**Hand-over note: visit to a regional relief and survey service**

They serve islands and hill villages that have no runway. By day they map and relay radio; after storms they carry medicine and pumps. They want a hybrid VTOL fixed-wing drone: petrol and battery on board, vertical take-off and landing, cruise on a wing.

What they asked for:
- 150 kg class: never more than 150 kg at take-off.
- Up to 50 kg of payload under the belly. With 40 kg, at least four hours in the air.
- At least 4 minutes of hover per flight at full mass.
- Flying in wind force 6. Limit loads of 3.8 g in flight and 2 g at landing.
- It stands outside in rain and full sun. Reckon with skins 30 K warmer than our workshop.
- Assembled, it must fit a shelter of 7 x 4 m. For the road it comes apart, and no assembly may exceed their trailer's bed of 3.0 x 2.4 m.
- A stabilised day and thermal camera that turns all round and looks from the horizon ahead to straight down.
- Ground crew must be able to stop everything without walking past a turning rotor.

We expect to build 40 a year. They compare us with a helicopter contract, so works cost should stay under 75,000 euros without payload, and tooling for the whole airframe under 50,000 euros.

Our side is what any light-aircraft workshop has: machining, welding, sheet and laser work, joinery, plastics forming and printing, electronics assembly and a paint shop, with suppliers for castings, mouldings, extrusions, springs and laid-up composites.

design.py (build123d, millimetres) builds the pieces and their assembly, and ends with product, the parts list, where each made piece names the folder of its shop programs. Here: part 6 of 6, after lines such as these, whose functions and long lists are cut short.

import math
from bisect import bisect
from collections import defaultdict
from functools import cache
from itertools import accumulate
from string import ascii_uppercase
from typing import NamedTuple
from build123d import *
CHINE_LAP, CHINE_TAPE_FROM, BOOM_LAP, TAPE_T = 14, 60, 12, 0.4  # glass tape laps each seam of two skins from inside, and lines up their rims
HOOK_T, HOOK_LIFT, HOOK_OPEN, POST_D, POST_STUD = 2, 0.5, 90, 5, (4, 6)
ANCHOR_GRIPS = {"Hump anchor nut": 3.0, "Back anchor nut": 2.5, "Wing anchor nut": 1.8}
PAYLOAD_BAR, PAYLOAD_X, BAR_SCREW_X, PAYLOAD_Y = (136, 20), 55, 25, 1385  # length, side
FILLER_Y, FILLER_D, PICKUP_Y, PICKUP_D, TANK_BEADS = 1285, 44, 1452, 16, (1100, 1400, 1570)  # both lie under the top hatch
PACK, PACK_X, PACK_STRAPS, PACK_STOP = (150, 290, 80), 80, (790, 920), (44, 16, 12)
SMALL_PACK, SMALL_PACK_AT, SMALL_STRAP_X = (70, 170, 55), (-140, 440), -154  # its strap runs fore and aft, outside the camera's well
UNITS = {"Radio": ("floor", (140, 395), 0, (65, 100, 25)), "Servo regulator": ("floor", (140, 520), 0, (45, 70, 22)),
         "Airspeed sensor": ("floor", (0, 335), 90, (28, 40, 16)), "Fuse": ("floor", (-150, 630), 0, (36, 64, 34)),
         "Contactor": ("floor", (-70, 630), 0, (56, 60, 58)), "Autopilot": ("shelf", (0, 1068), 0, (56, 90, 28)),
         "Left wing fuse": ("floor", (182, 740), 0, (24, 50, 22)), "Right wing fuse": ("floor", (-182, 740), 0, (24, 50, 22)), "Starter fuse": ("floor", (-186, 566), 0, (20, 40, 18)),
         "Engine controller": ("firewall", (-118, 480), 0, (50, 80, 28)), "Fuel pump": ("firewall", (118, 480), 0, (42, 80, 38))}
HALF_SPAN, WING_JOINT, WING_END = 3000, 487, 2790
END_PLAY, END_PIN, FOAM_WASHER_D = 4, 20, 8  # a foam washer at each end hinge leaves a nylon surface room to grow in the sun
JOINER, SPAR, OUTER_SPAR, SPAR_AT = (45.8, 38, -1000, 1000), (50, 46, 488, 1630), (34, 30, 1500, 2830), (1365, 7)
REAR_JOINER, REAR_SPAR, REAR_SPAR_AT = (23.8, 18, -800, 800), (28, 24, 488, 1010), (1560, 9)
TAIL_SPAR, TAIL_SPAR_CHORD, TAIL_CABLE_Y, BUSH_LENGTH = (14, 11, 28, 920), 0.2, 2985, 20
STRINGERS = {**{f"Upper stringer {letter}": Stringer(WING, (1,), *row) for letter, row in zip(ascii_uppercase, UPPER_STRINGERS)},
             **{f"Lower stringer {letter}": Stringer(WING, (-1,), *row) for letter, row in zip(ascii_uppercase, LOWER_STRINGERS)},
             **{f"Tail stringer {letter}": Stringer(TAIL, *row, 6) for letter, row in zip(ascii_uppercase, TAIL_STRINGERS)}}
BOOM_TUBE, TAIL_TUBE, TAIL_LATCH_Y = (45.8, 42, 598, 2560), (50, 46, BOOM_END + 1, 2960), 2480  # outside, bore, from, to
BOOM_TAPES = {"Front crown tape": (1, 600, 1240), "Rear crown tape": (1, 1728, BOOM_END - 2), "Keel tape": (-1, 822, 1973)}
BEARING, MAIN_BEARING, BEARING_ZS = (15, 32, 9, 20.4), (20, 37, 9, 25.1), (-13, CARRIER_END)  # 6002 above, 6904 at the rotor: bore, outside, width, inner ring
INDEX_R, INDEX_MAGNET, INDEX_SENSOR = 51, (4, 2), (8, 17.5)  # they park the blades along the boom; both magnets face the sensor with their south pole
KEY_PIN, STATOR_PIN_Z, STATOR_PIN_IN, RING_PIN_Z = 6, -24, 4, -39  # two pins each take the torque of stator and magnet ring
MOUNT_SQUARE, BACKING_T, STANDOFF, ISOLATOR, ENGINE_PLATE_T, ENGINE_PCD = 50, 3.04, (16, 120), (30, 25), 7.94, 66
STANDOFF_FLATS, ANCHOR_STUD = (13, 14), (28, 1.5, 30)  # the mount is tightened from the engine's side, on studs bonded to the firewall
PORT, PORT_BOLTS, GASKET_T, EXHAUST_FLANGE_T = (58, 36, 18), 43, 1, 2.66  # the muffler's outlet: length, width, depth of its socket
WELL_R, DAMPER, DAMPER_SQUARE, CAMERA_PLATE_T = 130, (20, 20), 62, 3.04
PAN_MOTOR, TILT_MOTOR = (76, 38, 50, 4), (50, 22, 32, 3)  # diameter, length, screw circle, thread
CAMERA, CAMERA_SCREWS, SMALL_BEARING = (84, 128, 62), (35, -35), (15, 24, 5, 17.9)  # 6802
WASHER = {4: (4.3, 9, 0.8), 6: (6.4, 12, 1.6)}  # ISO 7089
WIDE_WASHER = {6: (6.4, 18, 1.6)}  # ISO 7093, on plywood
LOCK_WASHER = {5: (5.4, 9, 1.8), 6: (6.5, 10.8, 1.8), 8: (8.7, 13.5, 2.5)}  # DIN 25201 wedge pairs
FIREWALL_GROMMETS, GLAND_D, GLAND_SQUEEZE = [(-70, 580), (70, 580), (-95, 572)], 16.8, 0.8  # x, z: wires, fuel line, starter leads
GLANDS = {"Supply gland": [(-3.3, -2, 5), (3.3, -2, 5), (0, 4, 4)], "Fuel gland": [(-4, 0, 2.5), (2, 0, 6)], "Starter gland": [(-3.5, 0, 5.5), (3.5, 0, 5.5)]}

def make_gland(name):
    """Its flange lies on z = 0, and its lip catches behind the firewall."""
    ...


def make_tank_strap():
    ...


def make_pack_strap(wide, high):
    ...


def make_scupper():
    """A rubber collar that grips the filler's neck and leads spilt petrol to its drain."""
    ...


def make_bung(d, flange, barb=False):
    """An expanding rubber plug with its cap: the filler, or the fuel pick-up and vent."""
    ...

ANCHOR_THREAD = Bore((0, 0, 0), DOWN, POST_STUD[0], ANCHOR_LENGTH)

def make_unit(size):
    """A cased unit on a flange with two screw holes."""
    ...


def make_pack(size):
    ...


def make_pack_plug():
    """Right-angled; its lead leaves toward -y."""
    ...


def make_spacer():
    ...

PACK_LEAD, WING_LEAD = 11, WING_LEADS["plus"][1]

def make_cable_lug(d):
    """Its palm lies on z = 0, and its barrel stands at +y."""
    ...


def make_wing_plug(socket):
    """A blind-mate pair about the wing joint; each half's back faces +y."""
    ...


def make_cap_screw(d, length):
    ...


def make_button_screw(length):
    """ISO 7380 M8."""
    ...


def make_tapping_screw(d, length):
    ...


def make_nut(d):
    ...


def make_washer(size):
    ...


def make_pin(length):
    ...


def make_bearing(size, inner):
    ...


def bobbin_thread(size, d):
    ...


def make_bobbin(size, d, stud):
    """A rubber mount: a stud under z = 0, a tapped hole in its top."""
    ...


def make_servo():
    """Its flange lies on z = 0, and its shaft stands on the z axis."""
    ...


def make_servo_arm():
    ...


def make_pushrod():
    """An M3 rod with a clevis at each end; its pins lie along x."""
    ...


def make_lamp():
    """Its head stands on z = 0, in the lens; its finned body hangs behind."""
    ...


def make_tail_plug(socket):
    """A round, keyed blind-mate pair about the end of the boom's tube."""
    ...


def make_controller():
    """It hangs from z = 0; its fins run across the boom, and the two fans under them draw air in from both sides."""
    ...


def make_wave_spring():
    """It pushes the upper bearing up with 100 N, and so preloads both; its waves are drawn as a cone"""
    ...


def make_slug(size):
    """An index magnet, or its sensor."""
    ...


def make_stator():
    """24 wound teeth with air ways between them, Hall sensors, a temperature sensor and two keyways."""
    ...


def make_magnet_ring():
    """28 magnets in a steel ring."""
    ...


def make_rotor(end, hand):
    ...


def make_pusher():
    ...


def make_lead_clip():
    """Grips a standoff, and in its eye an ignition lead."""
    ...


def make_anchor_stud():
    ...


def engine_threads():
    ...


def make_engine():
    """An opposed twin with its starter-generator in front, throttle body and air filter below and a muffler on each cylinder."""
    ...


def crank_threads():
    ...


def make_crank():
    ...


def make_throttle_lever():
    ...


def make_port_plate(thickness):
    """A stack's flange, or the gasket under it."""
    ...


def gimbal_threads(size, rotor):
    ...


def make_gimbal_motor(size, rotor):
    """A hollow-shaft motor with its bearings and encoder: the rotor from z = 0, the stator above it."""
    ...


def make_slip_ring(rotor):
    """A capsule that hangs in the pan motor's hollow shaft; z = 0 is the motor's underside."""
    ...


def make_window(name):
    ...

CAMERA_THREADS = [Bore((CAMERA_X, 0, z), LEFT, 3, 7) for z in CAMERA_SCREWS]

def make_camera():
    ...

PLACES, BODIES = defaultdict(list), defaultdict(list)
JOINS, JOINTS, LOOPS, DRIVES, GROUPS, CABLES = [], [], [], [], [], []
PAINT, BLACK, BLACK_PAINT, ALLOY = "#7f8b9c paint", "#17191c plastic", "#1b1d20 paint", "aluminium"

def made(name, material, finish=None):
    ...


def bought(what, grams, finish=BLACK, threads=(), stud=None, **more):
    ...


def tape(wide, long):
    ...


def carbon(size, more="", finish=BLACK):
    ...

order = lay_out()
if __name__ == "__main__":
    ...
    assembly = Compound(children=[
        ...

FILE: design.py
        *[at * make_unit(UNITS["Right wing fuse"][3]) for at in PLACES["Right wing fuse"]],  # Right wing fuse
        *[at * make_unit(UNITS["Starter fuse"][3]) for at in PLACES["Starter fuse"]],  # Starter fuse
        *[at * make_unit(UNITS["Contactor"][3]) for at in PLACES["Contactor"]],  # Contactor
        *[at * make_unit(UNITS["Autopilot"][3]) for at in PLACES["Autopilot"]],  # Autopilot
        *[at * make_unit(UNITS["Engine controller"][3]) for at in PLACES["Engine controller"]],  # Engine controller
        *[at * make_unit(UNITS["Fuel pump"][3]) for at in PLACES["Fuel pump"]],  # Fuel pump
        *[at * make_pack(PACK) for at in PLACES["Lift pack"]],  # Lift pack
        *[at * make_pack(SMALL_PACK) for at in PLACES["Avionics pack"]],  # Avionics pack
        *[at * make_pack_strap(PACK[0], PACK[2]) for at in PLACES["Lift pack strap"]],  # Lift pack strap
        *[at * make_pack_strap(*SMALL_PACK[1:]) for at in PLACES["Avionics pack strap"]],  # Avionics pack strap
        *[at * make_tank_strap() for at in PLACES["Tank strap"]],  # Tank strap
        *[at * make_bung(FILLER_D, FILLER_D + 10) for at in PLACES["Filler cap"]],  # Filler cap
        *[at * make_scupper() for at in PLACES["Scupper"]],  # Scupper
        *[at * make_bung(PICKUP_D, PICKUP_D + 10, True) for at in PLACES["Fuel pick-up"]],  # Fuel pick-up
        *[at * make_spacer() for at in PLACES["Spacer"]],  # Spacer
        *[at * make_wing_plug(True) for at in PLACES["Wing socket"]],  # Wing socket
        *[at * make_wing_plug(False) for at in PLACES["Wing plug"]],  # Wing plug
        *[at * make_tail_plug(True) for at in PLACES["Tail socket"]],  # Tail socket
        *[at * make_tail_plug(False) for at in PLACES["Tail plug"]],  # Tail plug
        *[at * make_servo() for at in PLACES["Servo"]],  # Servo
        *[at * make_servo_arm() for at in PLACES["Servo arm"]],  # Servo arm
        *[at * make_pushrod() for at in PLACES["Pushrod"]],  # Pushrod
        *[at * make_lamp() for at in PLACES["Lamp"]],  # Lamp
        *[at * make_controller() for at in PLACES["Motor controller"]],  # Motor controller
        *[at * make_stator() for at in PLACES["Stator"]],  # Stator
        *[at * make_magnet_ring() for at in PLACES["Magnet ring"]],  # Magnet ring
        *[at * make_slug(INDEX_MAGNET) for at in PLACES["Index magnet"]],  # Index magnet
        *[at * make_slug(INDEX_SENSOR) for at in PLACES["Index sensor"]],  # Index sensor
        *[at * make_wave_spring() for at in PLACES["Wave spring"]],  # Wave spring
        *[at * make_rotor("Front", -1) for at in PLACES["Front rotor CW"]],  # Front rotor CW
        *[at * make_rotor("Front", 1) for at in PLACES["Front rotor CCW"]],  # Front rotor CCW
        *[at * make_rotor("Rear", -1) for at in PLACES["Rear rotor CW"]],  # Rear rotor CW
        *[at * make_rotor("Rear", 1) for at in PLACES["Rear rotor CCW"]],  # Rear rotor CCW
        *[at * make_pusher() for at in PLACES["Pusher"]],  # Pusher
        *[at * make_engine() for at in PLACES["Engine"]],  # Engine
        *[at * make_crank() for at in PLACES["Crank"]],  # Crank
        *[at * make_throttle_lever() for at in PLACES["Throttle lever"]],  # Throttle lever
        *[at * make_port_plate(GASKET_T) for at in PLACES["Exhaust gasket"]],  # Exhaust gasket
        *[at * make_bobbin(ISOLATOR, 8, 14) for at in PLACES["Isolator"]],  # Isolator
        *[at * make_bobbin(DAMPER, 4, 14) for at in PLACES["Damper"]],  # Damper
        *[at * make_gland("Supply gland") for at in PLACES["Supply gland"]],  # Supply gland
        *[at * make_gland("Fuel gland") for at in PLACES["Fuel gland"]],  # Fuel gland
        *[at * make_gland("Starter gland") for at in PLACES["Starter gland"]],  # Starter gland
        *[at * make_lead_clip() for at in PLACES["Lead clip"]],  # Lead clip
        *[at * make_pack_plug() for at in PLACES["Pack plug"]],  # Pack plug
        *[at * make_cable_lug(WING_LEAD) for at in PLACES["Cable lug"]],  # Cable lug
        *[at * make_cable_lug(PACK_LEAD) for at in PLACES["Large cable lug"]],  # Large cable lug
        *[at * make_washer(WIDE_WASHER[6]) for at in PLACES["Wide washer M6"]],  # Wide washer M6
        *[at * make_washer(LOCK_WASHER[5]) for at in PLACES["Lock washer M5"]],  # Lock washer M5
        *[at * make_washer(LOCK_WASHER[6]) for at in PLACES["Lock washer M6"]],  # Lock washer M6
        *[at * make_washer(LOCK_WASHER[8]) for at in PLACES["Lock washer M8"]],  # Lock washer M8
        *[at * make_slip_ring(False) for at in PLACES["Slip ring"]],  # Slip ring
        *[at * make_slip_ring(True) for at in PLACES["Slip ring rotor"]],  # Slip ring rotor
        *[at * make_gimbal_motor(PAN_MOTOR, False) for at in PLACES["Pan stator"]],  # Pan stator
        *[at * make_gimbal_motor(PAN_MOTOR, True) for at in PLACES["Pan rotor"]],  # Pan rotor
        *[at * make_gimbal_motor(TILT_MOTOR, False) for at in PLACES["Tilt stator"]],  # Tilt stator
        *[at * make_gimbal_motor(TILT_MOTOR, True) for at in PLACES["Tilt rotor"]],  # Tilt rotor
        *[at * make_camera() for at in PLACES["Camera"]],  # Camera
        *[at * make_window("day") for at in PLACES["Window"]],  # Window
        *[at * make_window("thermal") for at in PLACES["Thermal window"]],  # Thermal window
        *[at * make_cap_screw(3, 8) for at in PLACES["Screw M3x8"]],  # Screw M3x8
        *[at * make_cap_screw(3, 10) for at in PLACES["Screw M3x10"]],  # Screw M3x10
        *[at * make_cap_screw(4, 8) for at in PLACES["Screw M4x8"]],  # Screw M4x8
        *[at * make_cap_screw(4, 10) for at in PLACES["Screw M4x10"]],  # Screw M4x10
        *[at * make_cap_screw(4, 12) for at in PLACES["Screw M4x12"]],  # Screw M4x12
        *[at * make_cap_screw(4, 16) for at in PLACES["Screw M4x16"]],  # Screw M4x16
        *[at * make_cap_screw(5, 16) for at in PLACES["Screw M5x16"]],  # Screw M5x16
        *[at * make_cap_screw(5, 40) for at in PLACES["Screw M5x40"]],  # Screw M5x40
        *[at * make_cap_screw(6, 12) for at in PLACES["Screw M6x12"]],  # Screw M6x12
        *[at * make_cap_screw(6, 16) for at in PLACES["Screw M6x16"]],  # Screw M6x16
        *[at * make_cap_screw(6, 20) for at in PLACES["Screw M6x20"]],  # Screw M6x20
        *[at * make_cap_screw(6, 25) for at in PLACES["Screw M6x25"]],  # Screw M6x25
        *[at * make_cap_screw(6, 30) for at in PLACES["Screw M6x30"]],  # Screw M6x30
        *[at * make_cap_screw(8, 20) for at in PLACES["Screw M8x20"]],  # Screw M8x20
        *[at * make_button_screw(20) for at in PLACES["Button screw M8x20"]],  # Button screw M8x20
        *[at * make_anchor_stud() for at in PLACES["Anchor stud"]],  # Anchor stud
        *[at * make_tapping_screw(2.9, 9.5) for at in PLACES["Tapping screw 2.9x9.5"]],  # Tapping screw 2.9x9.5
        *[at * make_tapping_screw(2.9, 16) for at in PLACES["Tapping screw 2.9x16"]],  # Tapping screw 2.9x16
        *[at * make_tapping_screw(3.5, 13) for at in PLACES["Tapping screw 3.5x13"]],  # Tapping screw 3.5x13
        *[at * make_tapping_screw(3.5, 16) for at in PLACES["Tapping screw 3.5x16"]],  # Tapping screw 3.5x16
        *[at * make_nut(4) for at in PLACES["Nut M4"]],  # Nut M4
        *[at * make_nut(6) for at in PLACES["Nut M6"]],  # Nut M6
        *[at * make_washer(WASHER[4]) for at in PLACES["Washer M4"]],  # Washer M4
        *[at * make_washer(WASHER[6]) for at in PLACES["Washer M6"]],  # Washer M6
        *[at * make_pin(8) for at in PLACES["Pin 3x8"]],  # Pin 3x8
        *[at * make_pin(KEY_PIN) for at in PLACES["Pin 3x6"]],  # Pin 3x6
        *[at * make_pin(END_PIN) for at in PLACES["Pin 3x20"]],  # Pin 3x20
        *[at * make_pin(50) for at in PLACES["Pin 3x50"]],  # Pin 3x50
        *[at * make_bearing(BEARING, False) for at in PLACES["Bearing 6002 outer"]],  # Bearing 6002 outer
        *[at * make_bearing(BEARING, True) for at in PLACES["Bearing 6002 inner"]],  # Bearing 6002 inner
        *[at * make_bearing(MAIN_BEARING, False) for at in PLACES["Bearing 6904 outer"]],  # Bearing 6904 outer
        *[at * make_bearing(MAIN_BEARING, True) for at in PLACES["Bearing 6904 inner"]],  # Bearing 6904 inner
        *[at * make_bearing(SMALL_BEARING, False) for at in PLACES["Bearing 6802 outer"]],  # Bearing 6802 outer
        *[at * make_bearing(SMALL_BEARING, True) for at in PLACES["Bearing 6802 inner"]],  # Bearing 6802 inner
    ])

    rotors = [joint["name"] for joint in JOINTS if joint["name"].endswith("rotor")]
    spin = lambda turns: {name: 360 * turns * (1 if name in ("front right rotor", "rear left rotor") else -1) for name in rotors}
    controls = lambda kind, left, right: {f"{hand} {which} {kind}": angle for hand, angle in (("left", left), ("right", right)) for which in ("inner", "outer")}
    product = {
        "name": "Hybrid VTOL fixed-wing drone",
        "yearly": 40,
        "pieces": {
            **made("Hull", "PC", PAINT),
            **made("Deck", "PC", PAINT),
            **made("Hatch", "PC", PAINT),
            **made("Hatch tongue", "PA12", BLACK),
            **made("Back", "PC", PAINT),
            **made("Top hatch", "PA12", PAINT),
            **made("Root skin left", "PC", PAINT),
            **made("Root skin right", "PC", PAINT),
            **made("GNSS cover", "PA12", PAINT),
            **made("Pitot holder", "PA12", PAINT),
            **made("Upper cowl", "PA12", PAINT),
            **made("Lower cowl", "PA12", PAINT),
            **made("Fin", "PA12", PAINT),
            **made("Fin blade", "aluminium 7075-T6"),
            **made("Fin angle", "aluminium 6061-T6"),
            **made("Nose frame", "plywood"),
            **made("Camera frame", "plywood"),
            **made("Leg frame", "plywood"),
            **made("Tank frame", "plywood"),
            **made("Hoop", "plywood"),
            **made("Bay wall", "plywood"),
            **made("Spar cradle", "aluminium 7075-T6"),
            **made("Rear cradle", "aluminium 7075-T6"),
            **made("Front arch", "plywood"),
            **made("Rear arch", "plywood"),
            **made("Firewall", "plywood"),
            **made("Floor", "plywood"),
            **made("Shelf", "plywood"),
            **made("Lead guide left", "PA12", BLACK),
            **made("Lead guide right", "PA12", BLACK),
            **made("Lead rail", "plywood"),
            **made("Tank floor", "plywood"),
            **made("Pack stop", "plywood"),
            **made("Tank buffer", "foam", "black foam"),
            **made("Tank pad", "foam", "black foam"),
            **made("Tank", "HDPE", "white plastic"),
            **made("Spar lug", "aluminium 6061-T6"),
            **made("Rear lug", "aluminium 6061-T6"),
            **made("Camera well", "PA12", BLACK),
            **made("Leg", "aluminium 7075-T6", BLACK_PAINT),
            **made("Leg beam", "aluminium 6061-T6"),
            **made("Payload bar", "aluminium 6061-T6"),
            **made("Foot", "PA12", BLACK),
            **made("Distribution board", "FR4"),
            **made("Bus bar", "copper"),
            **made("Bus base", "PA12", BLACK),
            **made("Bus cover", "PA12", BLACK),
            **made("Wing upper skin left", "PC", PAINT),
            **made("Wing upper skin right", "PC", PAINT),
            **made("Wing lower skin left", "PC", PAINT),
            **made("Wing lower skin right", "PC", PAINT),
            **made("Tail upper skin left", "PC", PAINT),
            **made("Tail upper skin right", "PC", PAINT),
            **made("Tail lower skin left", "PC", PAINT),
            **made("Tail lower skin right", "PC", PAINT),
            **made("Stub rib", "plywood"),
            **made("Wing rib A", "plywood"),
            **made("Wing rib B", "plywood"),
            **made("Wing rib C", "plywood"),
            **made("Wing rib D", "plywood"),
            **made("Wing rib E", "plywood"),
            **made("Wing rib F", "plywood"),
            **made("Wing rib G", "plywood"),
            **made("Wing rib H", "plywood"),
            **made("Wing rib I", "plywood"),
            **made("Tail rib A", "plywood"),
            **made("Tail rib B", "plywood"),
            **made("Tail rib C", "plywood"),
            **made("Tail rib D", "plywood"),
            **made("Tail rib E", "plywood"),
            **made("Inner boom rib", "aluminium 7075-T6"),
            **made("Outer boom rib", "aluminium 7075-T6"),
            **{name: made(name, "plywood")[name] for name in STRINGERS},
            **made("Wing web", "plywood"),
            **made("Wing middle hinge", "PA12", BLACK),
            **made("Wing end hinge", "aluminium 6061-T6", BLACK_PAINT),
            **made("Wing inner servo hatch left", "PA12", PAINT),
            **made("Wing inner servo hatch right", "PA12", PAINT),
            **made("Wing outer servo hatch left", "PA12", PAINT),
            **made("Wing outer servo hatch right", "PA12", PAINT),
            **made("Tail web", "plywood"),
            **made("Tail middle hinge", "PA12", BLACK),
            **made("Tail end hinge", "aluminium 6061-T6", BLACK_PAINT),
            **made("Tail inner servo hatch left", "PA12", PAINT),
            **made("Tail inner servo hatch right", "PA12", PAINT),
            **made("Tail outer servo hatch left", "PA12", PAINT),
            **made("Tail outer servo hatch right", "PA12", PAINT),
            **made("Inner aileron left", "PA12", PAINT),
            **made("Inner aileron right", "PA12", PAINT),
            **made("Outer aileron left", "PA12", PAINT),
            **made("Outer aileron right", "PA12", PAINT),
            **made("Inner ruddervator left", "PA12", PAINT),
            **made("Inner ruddervator right", "PA12", PAINT),
            **made("Outer ruddervator left", "PA12", PAINT),
            **made("Outer ruddervator right", "PA12", PAINT),
            **made("Hatch block", "plywood"),
            **made("Horn", "aluminium 6061-T6", BLACK_PAINT),
            **made("Horn cap", "PA12", BLACK),
            **made("Spar bush", "aluminium 6061-T6"),
            **made("Joiner plug", "aluminium 6061-T6"),
            **made("Wing tip left", "PA12", PAINT),
            **made("Wing tip right", "PA12", PAINT),
            **made("Lens left", "PETG", "#b3201c plastic"),
            **made("Lens right", "PETG", "#14502c plastic"),
            **made("Antenna foot", "PA12", PAINT),
            **made("Tail root right", "PA12", PAINT),
            **made("Tail root left", "PA12", PAINT),
            **made("Tail bridge", "PA12", PAINT),
            **made("Boom shell left", "PC", PAINT),
            **made("Boom shell right", "PC", PAINT),
            **made("Pod nose", "PA12", PAINT),
            **made("Pod cover", "PA12", PAINT),
            **made("Front pod tray", "PA12", PAINT),
            **made("Rear pod tray", "PA12", PAINT),
            **made("Former A", "plywood"),
            **made("Former B", "plywood"),
            **made("Former C", "plywood"),
            **made("Former D", "plywood"),
            **made("Pylon block", "aluminium 7075-T6"),
            **made("Motor ring", "aluminium 6061-T6"),
            **made("Tail insert", "aluminium 6061-T6"),
            **made("Saddle", "PA12", BLACK),
            **made("Motor plate", "aluminium 7075-T6"),
            **made("Motor carrier", "aluminium 6061-T6"),
            **made("Bell", "aluminium 6061-T6", BLACK_PAINT),
            **made("Motor fan", "PA12", BLACK),
            **made("Rotor shaft", "steel C45"),
            **made("Retainer", "stainless steel 304"),
            **made("Rotor clamp", "aluminium 7075-T6", BLACK_PAINT),
            **made("Pusher clamp", "aluminium 7075-T6", BLACK_PAINT),
            **made("Backing plate", "aluminium 6061-T6"),
            **made("Standoff", "aluminium 6061-T6"),
            **made("Engine plate", "aluminium 6061-T6"),
            **made("Exhaust stack", "stainless steel 304", "#5d6672 paint"),
            **made("Exhaust flange", "stainless steel 304", "#5d6672 paint"),
            **made("Camera plate", "aluminium 6061-T6"),
            **made("Yoke", "PA12", PAINT),
            **made("Left cheek", "PA12", PAINT),
            **made("Right cheek", "PA12", PAINT),
            **made("Tilt axle", "aluminium 6061-T6"),
            **made("Ball cup", "PA12", PAINT),
            **made("Ball lid", "PA12", PAINT),
            **made("Bezel", "PA12", "#0c0e12 plastic"),
            "Joiner": carbon(JOINER, ", unidirectional"),
            "Rear joiner": carbon(REAR_JOINER, ", drilled"),
            "Spar": carbon(SPAR, ", with mostly lengthwise fibres"),
            "Outer spar": carbon(OUTER_SPAR),
            "Rear spar": carbon(REAR_SPAR, ", drilled"),
            "Tail spar": carbon(TAIL_SPAR),
            "Boom tube": carbon(BOOM_TUBE, ", drilled"),
            "Tail tube": carbon(TAIL_TUBE, ", drilled and painted", PAINT),
            "Latch": bought("swing hook latch 60 x 30, on an M4 pivot with a sprung detent", 3, stud=POST_STUD),
            "Latch lever": bought("swing hook latch 60 x 30, on an M4 pivot with a sprung detent", 9),
            "Small latch": bought("swing hook latch 44 x 15, on an M4 pivot with a sprung detent", 2, stud=POST_STUD),
            "Small latch lever": bought("swing hook latch 44 x 15, on an M4 pivot with a sprung detent", 3),
            "Latch post": bought("stainless headed latch post 5 mm, M4", 1.5, stud=POST_STUD),

            **{name: bought(f"stainless bonded anchor nut M4, grip {grip}", 2, "steel", [ANCHOR_THREAD], material="stainless steel 304") for name, grip in ANCHOR_GRIPS.items()},
            "Tail latch": bought("sprung lock-pin latch 60 x 15", 6, PAINT),
            "Tail latch lever": bought("sprung lock-pin latch 60 x 15", 6, PAINT),
            "Hatch seal": bought("EPDM edge lip 18 x 2, with a steel core", 85, material="rubber EPDM"),
            "Nose tape left": bought("glass-fibre tape 40 mm, laid in epoxy", 40, material="fabric"),
            "Nose tape right": bought("glass-fibre tape 40 mm, laid in epoxy", 40, material="fabric"),
            "Tail tape left": tape(20, 790),
            "Tail tape right": tape(20, 790),
            **{f"{end} chine tape {hand}": tape(2 * CHINE_LAP, length) for end, length in (("Front", 260), ("Main", 690)) for hand in ("left", "right")},
            **{name: tape(2 * BOOM_LAP, last - first) for name, (_, first, last) in BOOM_TAPES.items()},
            "Bay liner": bought("glass cloth 105 g/m2, laid in fuel-proof epoxy", 145, "white plastic", material="fabric"),
            "Spar cradle guard": bought("closed-cell NBR foam edge guard for 3.5 mm", 3, "black foam", material="foam"),
            "Rear cradle guard": bought("closed-cell NBR foam edge guard for 3.5 mm", 3, "black foam", material="foam"),
            "Foam washer": bought("foam washer 3 x 8 x 6, squeezed to 4", 0.1, material="foam"),
            "Pitot": bought("pitot-static probe 7 mm", 25),
            "Antenna": bought("rod antenna 900 MHz", 45, PAINT),
            "Short antenna": bought("rod antenna 1.4 GHz", 18, PAINT),
            "Coax socket": bought("push-pull coax bulkhead socket 50 ohm", 4, "brass"),
            "Coax plug": bought("push-pull coax plug 50 ohm", 4, "brass"),
            "Insert bush": bought("nylon flanged cable bush 20 x 18 x 15", 1),
            "GNSS antenna": bought("RTK GNSS antenna with compass, 5 V", 60),
            "Stop switch": bought("emergency stop switch 22 mm, two breaking contacts 30 V 10 A", 40, "red plastic"),
            "Radio": bought("data and video radio 24 V 20 W, finned, with its own 40 mm fan", 205, ALLOY),
            "Servo regulator": bought("servo regulator 24 V to 8.4 V 30 A, with a fused output for each side", 90, ALLOY),
            "Airspeed sensor": bought("airspeed sensor 5 V", 18),
            "Fuse": bought("fuse 125 V 400 A, slow, in its holder", 120),
            "Left wing fuse": bought("fuse 125 V 250 A in its holder", 55),
            "Right wing fuse": bought("fuse 125 V 250 A in its holder", 55),
            "Starter fuse": bought("fuse 32 V 60 A in its holder", 25),
            "Contactor": bought("sealed contactor 500 A, coil 24 V, with precharge", 380),
            "Autopilot": bought("autopilot 24 V 6 W, with three damped inertial sensors and a barometer", 130, ALLOY),
            "Engine controller": bought("engine controller 24 V, with ignition, starter drive 100 A and isolated generator output 500 W", 380, ALLOY),
            "Fuel pump": bought("fuel pump 24 V 3 bar, with filter and shut-off valve", 210),
            "Lift pack": bought("lithium pack 12S 44.4 V 32 Ah 15C, 25C for 30 s, with protection and thermistor", 6400, "#2a3a55 plastic"),
            "Avionics pack": bought("lithium pack 6S 22.2 V 12 Ah 15C, with protection and thermistor", 1300, "#2a3a55 plastic"),
            "Lift pack strap": bought("hook-and-loop strap 25 mm", 14, material="fabric"),
            "Avionics pack strap": bought("hook-and-loop strap 25 mm, long", 14, material="fabric"),
            "Tank strap": bought("cam-buckle strap 25 mm", 45, material="fabric"),
            "Filler cap": bought("expanding fuel cap 44 mm", 45, material="rubber NBR"),
            "Scupper": bought("rubber spill collar for a 75 mm neck, with drain", 35, material="rubber NBR"),
            "Fuel pick-up": bought("tank fitting 16 mm, with clunk pick-up, level sender and roll-over vent", 45, material="rubber NBR"),
            "Spacer": bought("nylon spacer 3.2 x 7 x 8", 0.3, "white plastic"),
            "Wing socket": bought("blind-mate socket 2 x 300 A (450 A for 30 s), 25 pins 7.5 A and coax", 85),
            "Wing plug": bought("blind-mate plug 2 x 300 A (450 A for 30 s), 25 pins 7.5 A and coax", 85),
            "Tail socket": bought("round blind-mate socket, 6 pins 10 A", 18),
            "Tail plug": bought("round blind-mate plug, 6 pins 10 A", 18),
            "Servo": bought("sealed digital servo 8.4 V, steel gears, 4 N m rated, 6 N m peak, 400 deg/s", 72),
            "Servo arm": bought("sealed digital servo 8.4 V, steel gears, 4 N m rated, 6 N m peak, 400 deg/s", 6, ALLOY),
            "Pushrod": bought("M3 pushrod with two clevises, 90 mm", 9, material="stainless steel 304"),
            "Lamp": bought("LED navigation lamp 8.4 V 3 W, on a finned aluminium body 24 x 55", 21, "clear"),
            "Motor controller": bought("motor controller 24S 100 V 200 A, potted, finned, with two sealed 40 mm fans, and inputs for index and winding temperature", 315),
            "Stator": bought("frameless outrunner stator 96 x 36, 100 V 14 kW peak, class H (180 C), with Hall sensors and a PT1000", 1150, "copper"),
            "Magnet ring": bought("frameless outrunner rotor ring 108 x 36, 28 magnets N42SH (150 C)", 420, "steel"),
            "Index magnet": bought("neodymium magnet N42SH (150 C) 4 x 2", 0.2, "steel"),
            "Index sensor": bought("potted unipolar Hall switch 5 V, on at 40 mT, off at 30 mT, 8 x 17.5", 3),
            "Wave spring": bought("wave spring washer 26.5 x 31.5 x 0.4, free height 3, 100 N at 1.5", 0.8, "steel", material="spring steel", flexible=True),
            "Front rotor CW": bought("carbon propeller 45 x 19, clockwise", 330),
            "Front rotor CCW": bought("carbon propeller 45 x 19, anticlockwise", 330),
            "Rear rotor CW": bought("carbon propeller 43 x 19, clockwise", 305),
            "Rear rotor CCW": bought("carbon propeller 43 x 19, anticlockwise", 305),
            "Pusher": bought("carbon pusher propeller 29 x 20", 250),
            "Engine": bought("petrol motor, opposed twin two-stroke 275 cc 18 kW, injected, with starter-generator, air filter and mufflers", 6400, threads=engine_threads()),
            "Crank": bought("petrol motor, opposed twin two-stroke 275 cc 18 kW, injected, with starter-generator, air filter and mufflers", 500, threads=crank_threads()),
            "Throttle lever": bought("petrol motor, opposed twin two-stroke 275 cc 18 kW, injected, with starter-generator, air filter and mufflers", 12, ALLOY),
            "Exhaust gasket": bought("graphite exhaust gasket, two bolts 43 apart", 2),
            "Isolator": bought("rubber mount 30 x 25 M8", 45, threads=[bobbin_thread(ISOLATOR, 8)], stud=(8, 14)),
            "Damper": bought("rubber mount 20 x 20 M4", 12, threads=[bobbin_thread(DAMPER, 4)], stud=(4, 14)),
            **{name: bought(f"FKM grommet for a {GLAND_D} hole, grip 12, with {len(lines)} sealing bores", 4, material="rubber FKM") for name, lines in GLANDS.items()},
            "Lead clip": bought("cable clip for 16 mm bar, with a cord grip for 5 mm", 3),
            "Pack plug": bought("right-angle battery plug 12 mm, 500 A (800 A for 30 s), keyed and touch-proof", 70, "orange plastic"),
            "Cable lug": bought("right-angle cable lug 25 mm2 M6", 9, "copper", material="copper"),
            "Large cable lug": bought("right-angle cable lug 50 mm2 M6", 16, "copper", material="copper"),
            "Wide washer M6": bought("large washer M6, 6.4 x 18 x 1.6, to ISO 7093", 3, "zinc steel", material="steel"),
            "Lock washer M5": bought("wedge-locking washer pair M5, to DIN 25201", 0.5, "zinc steel", material="steel"),
            "Lock washer M6": bought("wedge-locking washer pair M6, to DIN 25201", 0.7, "zinc steel", material="steel"),
            "Lock washer M8": bought("wedge-locking washer pair M8, to DIN 25201", 1.5, "zinc steel", material="steel"),
            "Slip ring": bought("capsule slip ring 12 mm, 18 ways 2 A", 8),
            "Slip ring rotor": bought("capsule slip ring 12 mm, 18 ways 2 A", 3),
            "Pan stator": bought("hollow-shaft gimbal motor 24 V, 0.6 N m rated, 1.2 peak, with bearings and encoder", 170, threads=gimbal_threads(PAN_MOTOR, False)),
            "Pan rotor": bought("hollow-shaft gimbal motor 24 V, 0.6 N m rated, 1.2 peak, with bearings and encoder", 130, threads=gimbal_threads(PAN_MOTOR, True)),
            "Tilt stator": bought("hollow-shaft gimbal motor 24 V, 0.3 N m rated, 0.6 peak, with bearings and encoder", 65, threads=gimbal_threads(TILT_MOTOR, False)),
            "Tilt rotor": bought("hollow-shaft gimbal motor 24 V, 0.3 N m rated, 0.6 peak, with bearings and encoder", 55, threads=gimbal_threads(TILT_MOTOR, True)),
            "Camera": bought("camera block 24 V 12 W, a 30x zoom and a thermal camera side by side, with inertial sensor and gimbal controller", 520, threads=CAMERA_THREADS),
            "Window": bought("coated glass window 30 x 2", 4, "#0c0e12 plastic", material="glass"),
            "Thermal window": bought("coated germanium window 20 x 2, for 8 to 14 um", 3, "#0c0e12 plastic"),
            "Screw M3x8": {"bought": "ISO4762 M3x8"},
            "Screw M3x10": {"bought": "ISO4762 M3x10"},
            "Screw M4x8": {"bought": "ISO4762 M4x8"},
            "Screw M4x10": {"bought": "ISO4762 M4x10"},
            "Screw M4x12": {"bought": "ISO4762 M4x12"},
            "Screw M4x16": {"bought": "ISO4762 M4x16"},
            "Screw M5x16": {"bought": "ISO4762 M5x16"},
            "Screw M5x40": {"bought": "ISO4762 M5x40"},
            "Screw M6x12": {"bought": "ISO4762 M6x12"},
            "Screw M6x16": {"bought": "ISO4762 M6x16"},
            "Screw M6x20": {"bought": "ISO4762 M6x20"},
            "Screw M6x25": {"bought": "ISO4762 M6x25"},
            "Screw M6x30": {"bought": "ISO4762 M6x30"},
            "Screw M8x20": {"bought": "ISO4762 M8x20"},
            "Button screw M8x20": {"bought": "ISO7380 M8x20"},
            "Anchor stud": bought("stainless bonding stud M8 x 30 on a 28 mm plate", 19, "steel", stud=(8, ANCHOR_STUD[2]), material="stainless steel 304"),
            "Tapping screw 2.9x9.5": {"bought": "TAPPING 2.9x9.5"},
            "Tapping screw 2.9x16": {"bought": "TAPPING 2.9x16"},
            "Tapping screw 3.5x13": {"bought": "TAPPING 3.5x13"},
            "Tapping screw 3.5x16": {"bought": "TAPPING 3.5x16"},
            "Nut M4": {"bought": "ISO10511 M4"},
            "Nut M6": {"bought": "ISO7040 M6"},
            "Washer M4": {"bought": "ISO7089 M4"},
            "Washer M6": {"bought": "ISO7089 M6"},
            "Pin 3x6": {"bought": "ISO2338 3x6"},
            "Pin 3x8": {"bought": "ISO2338 3x8"},
            "Pin 3x20": {"bought": "ISO2338 3x20"},
            "Pin 3x50": {"bought": "ISO2338 3x50"},
            "Bearing 6002 outer": {"bought": "BEARING 6002"},
            "Bearing 6002 inner": {"bought": "BEARING 6002"},
            "Bearing 6904 outer": bought("sealed ball bearing 6904, 20 x 37 x 9", 24, "steel", material="steel"),
            "Bearing 6904 inner": bought("sealed ball bearing 6904, 20 x 37 x 9", 12, "steel", material="steel"),
            "Bearing 6802 outer": {"bought": "BEARING 6802"},
            "Bearing 6802 inner": {"bought": "BEARING 6802"},
        },
        "bodies": {**BODIES, "frame": []},
        "joins": JOINS,
        "joints": JOINTS,
        "loops": LOOPS,
        "drives": DRIVES,
        # Lift rail: two 12S packs in series, 88.8 V, 325 A in hover (4.5 minutes) and 730 A for seconds, through fuse and contactor to the bus bars; a fuse and a pair of
        # 25 mm2 leads to each wing's plug, a pair of 12 mm2 to each motor controller, and from that three phases and a lead for Hall sensors and PT1000 to its stator and a lead to its index sensor.
        # Each controller feeds its own fans, and reports its winding's temperature to the autopilot, which lands at 160 C. In the tank's bay the leads have a fuel-proof sheath and run in guides.
        # Avionics rail: the 6S pack (J1), 22.2 V, 19 A at most, kept charged by the engine's generator (J9). On the distribution board each has its own fuse, and so have the
        # camera with its pan and tilt drives and encoders (J2, by the slip ring), radio (J3), servo regulator (J4), autopilot (J7) and engine controller (J8).
        # Starter: 40 A from the 6S pack, by its own 60 A fuse and a pair of 10 mm2 leads, straight to the engine controller.
        # Stop circuit: the stop switch (J5) feeds the contactor's coil (J6) and the engine controller's run input, so it cuts rotors, ignition and pump. The coil's return
        # passes a transistor that the autopilot must turn on, so releasing the button arms nothing. On the ground station's guarded stop the autopilot turns it off,
        # and has the engine controller cut ignition and pump.
        # Servo rail: 8.4 V, 30 A at most, from the regulator straight to each wing's plug, and on to the four ailerons, four ruddervators and two lamps.
        # The autopilot's sleeves carry the signals of servos and motor controllers; a coax runs from the radio to each antenna. GNSS antenna and airspeed sensor take 5 V from the autopilot.
        # The engine controller drives starter, ignition, fuel pump and throttle servo, and reads the tank's level. From that and the payload entered, the autopilot bars take-off above 150 kg.
        # The yellow hoses carry fuel, vent the tank and drain its filler's collar;
        # the white ones carry pitot and static pressure.
        # The bullet plugs at motors and controllers and the servos' plugs are not drawn
        "cables": CABLES,
        "order": order,
        # The payload hangs between the two bars in the belly, under the centre of gravity
        "tools": [{"on": "Payload bar-2", "at": [0, PAYLOAD_Y, 200], "payload_kg": 50}],
        "carries": [{"on": ["Payload bar-1", "Payload bar-2"], "newtons": 490}],
        "balances": True,
        "show": [{"move": {**controls("aileron", 20, 20), **controls("ruddervator", 25, 25), "pan": -50}, "seconds": 0.8},
                 {"move": {**controls("aileron", -20, -20), **controls("ruddervator", -25, -25), "pan": 50, "tilt": -30, "throttle": -40}, "seconds": 1},
                 {"move": {**spin(4), **controls("aileron", 0, 0), **controls("ruddervator", 0, 0), "pan": 0, "tilt": 75, "pusher": 360}, "seconds": 1.6, "steady": True},
                 {"move": {**spin(7), **controls("ruddervator", -12, 12), "pusher": 1800, "throttle": 40, "tilt": 30}, "seconds": 1.4, "steady": True},
                 {"move": {**controls("aileron", 15, 15), **controls("ruddervator", 0, 0), "pusher": 3600, "pan": 360, "tilt": 0}, "seconds": 1.6, "steady": True}],
        "spec": {"size": [2 * HALF_SPAN, 3264, 1170], "grams": 74500, "volts": 88.8},
    }
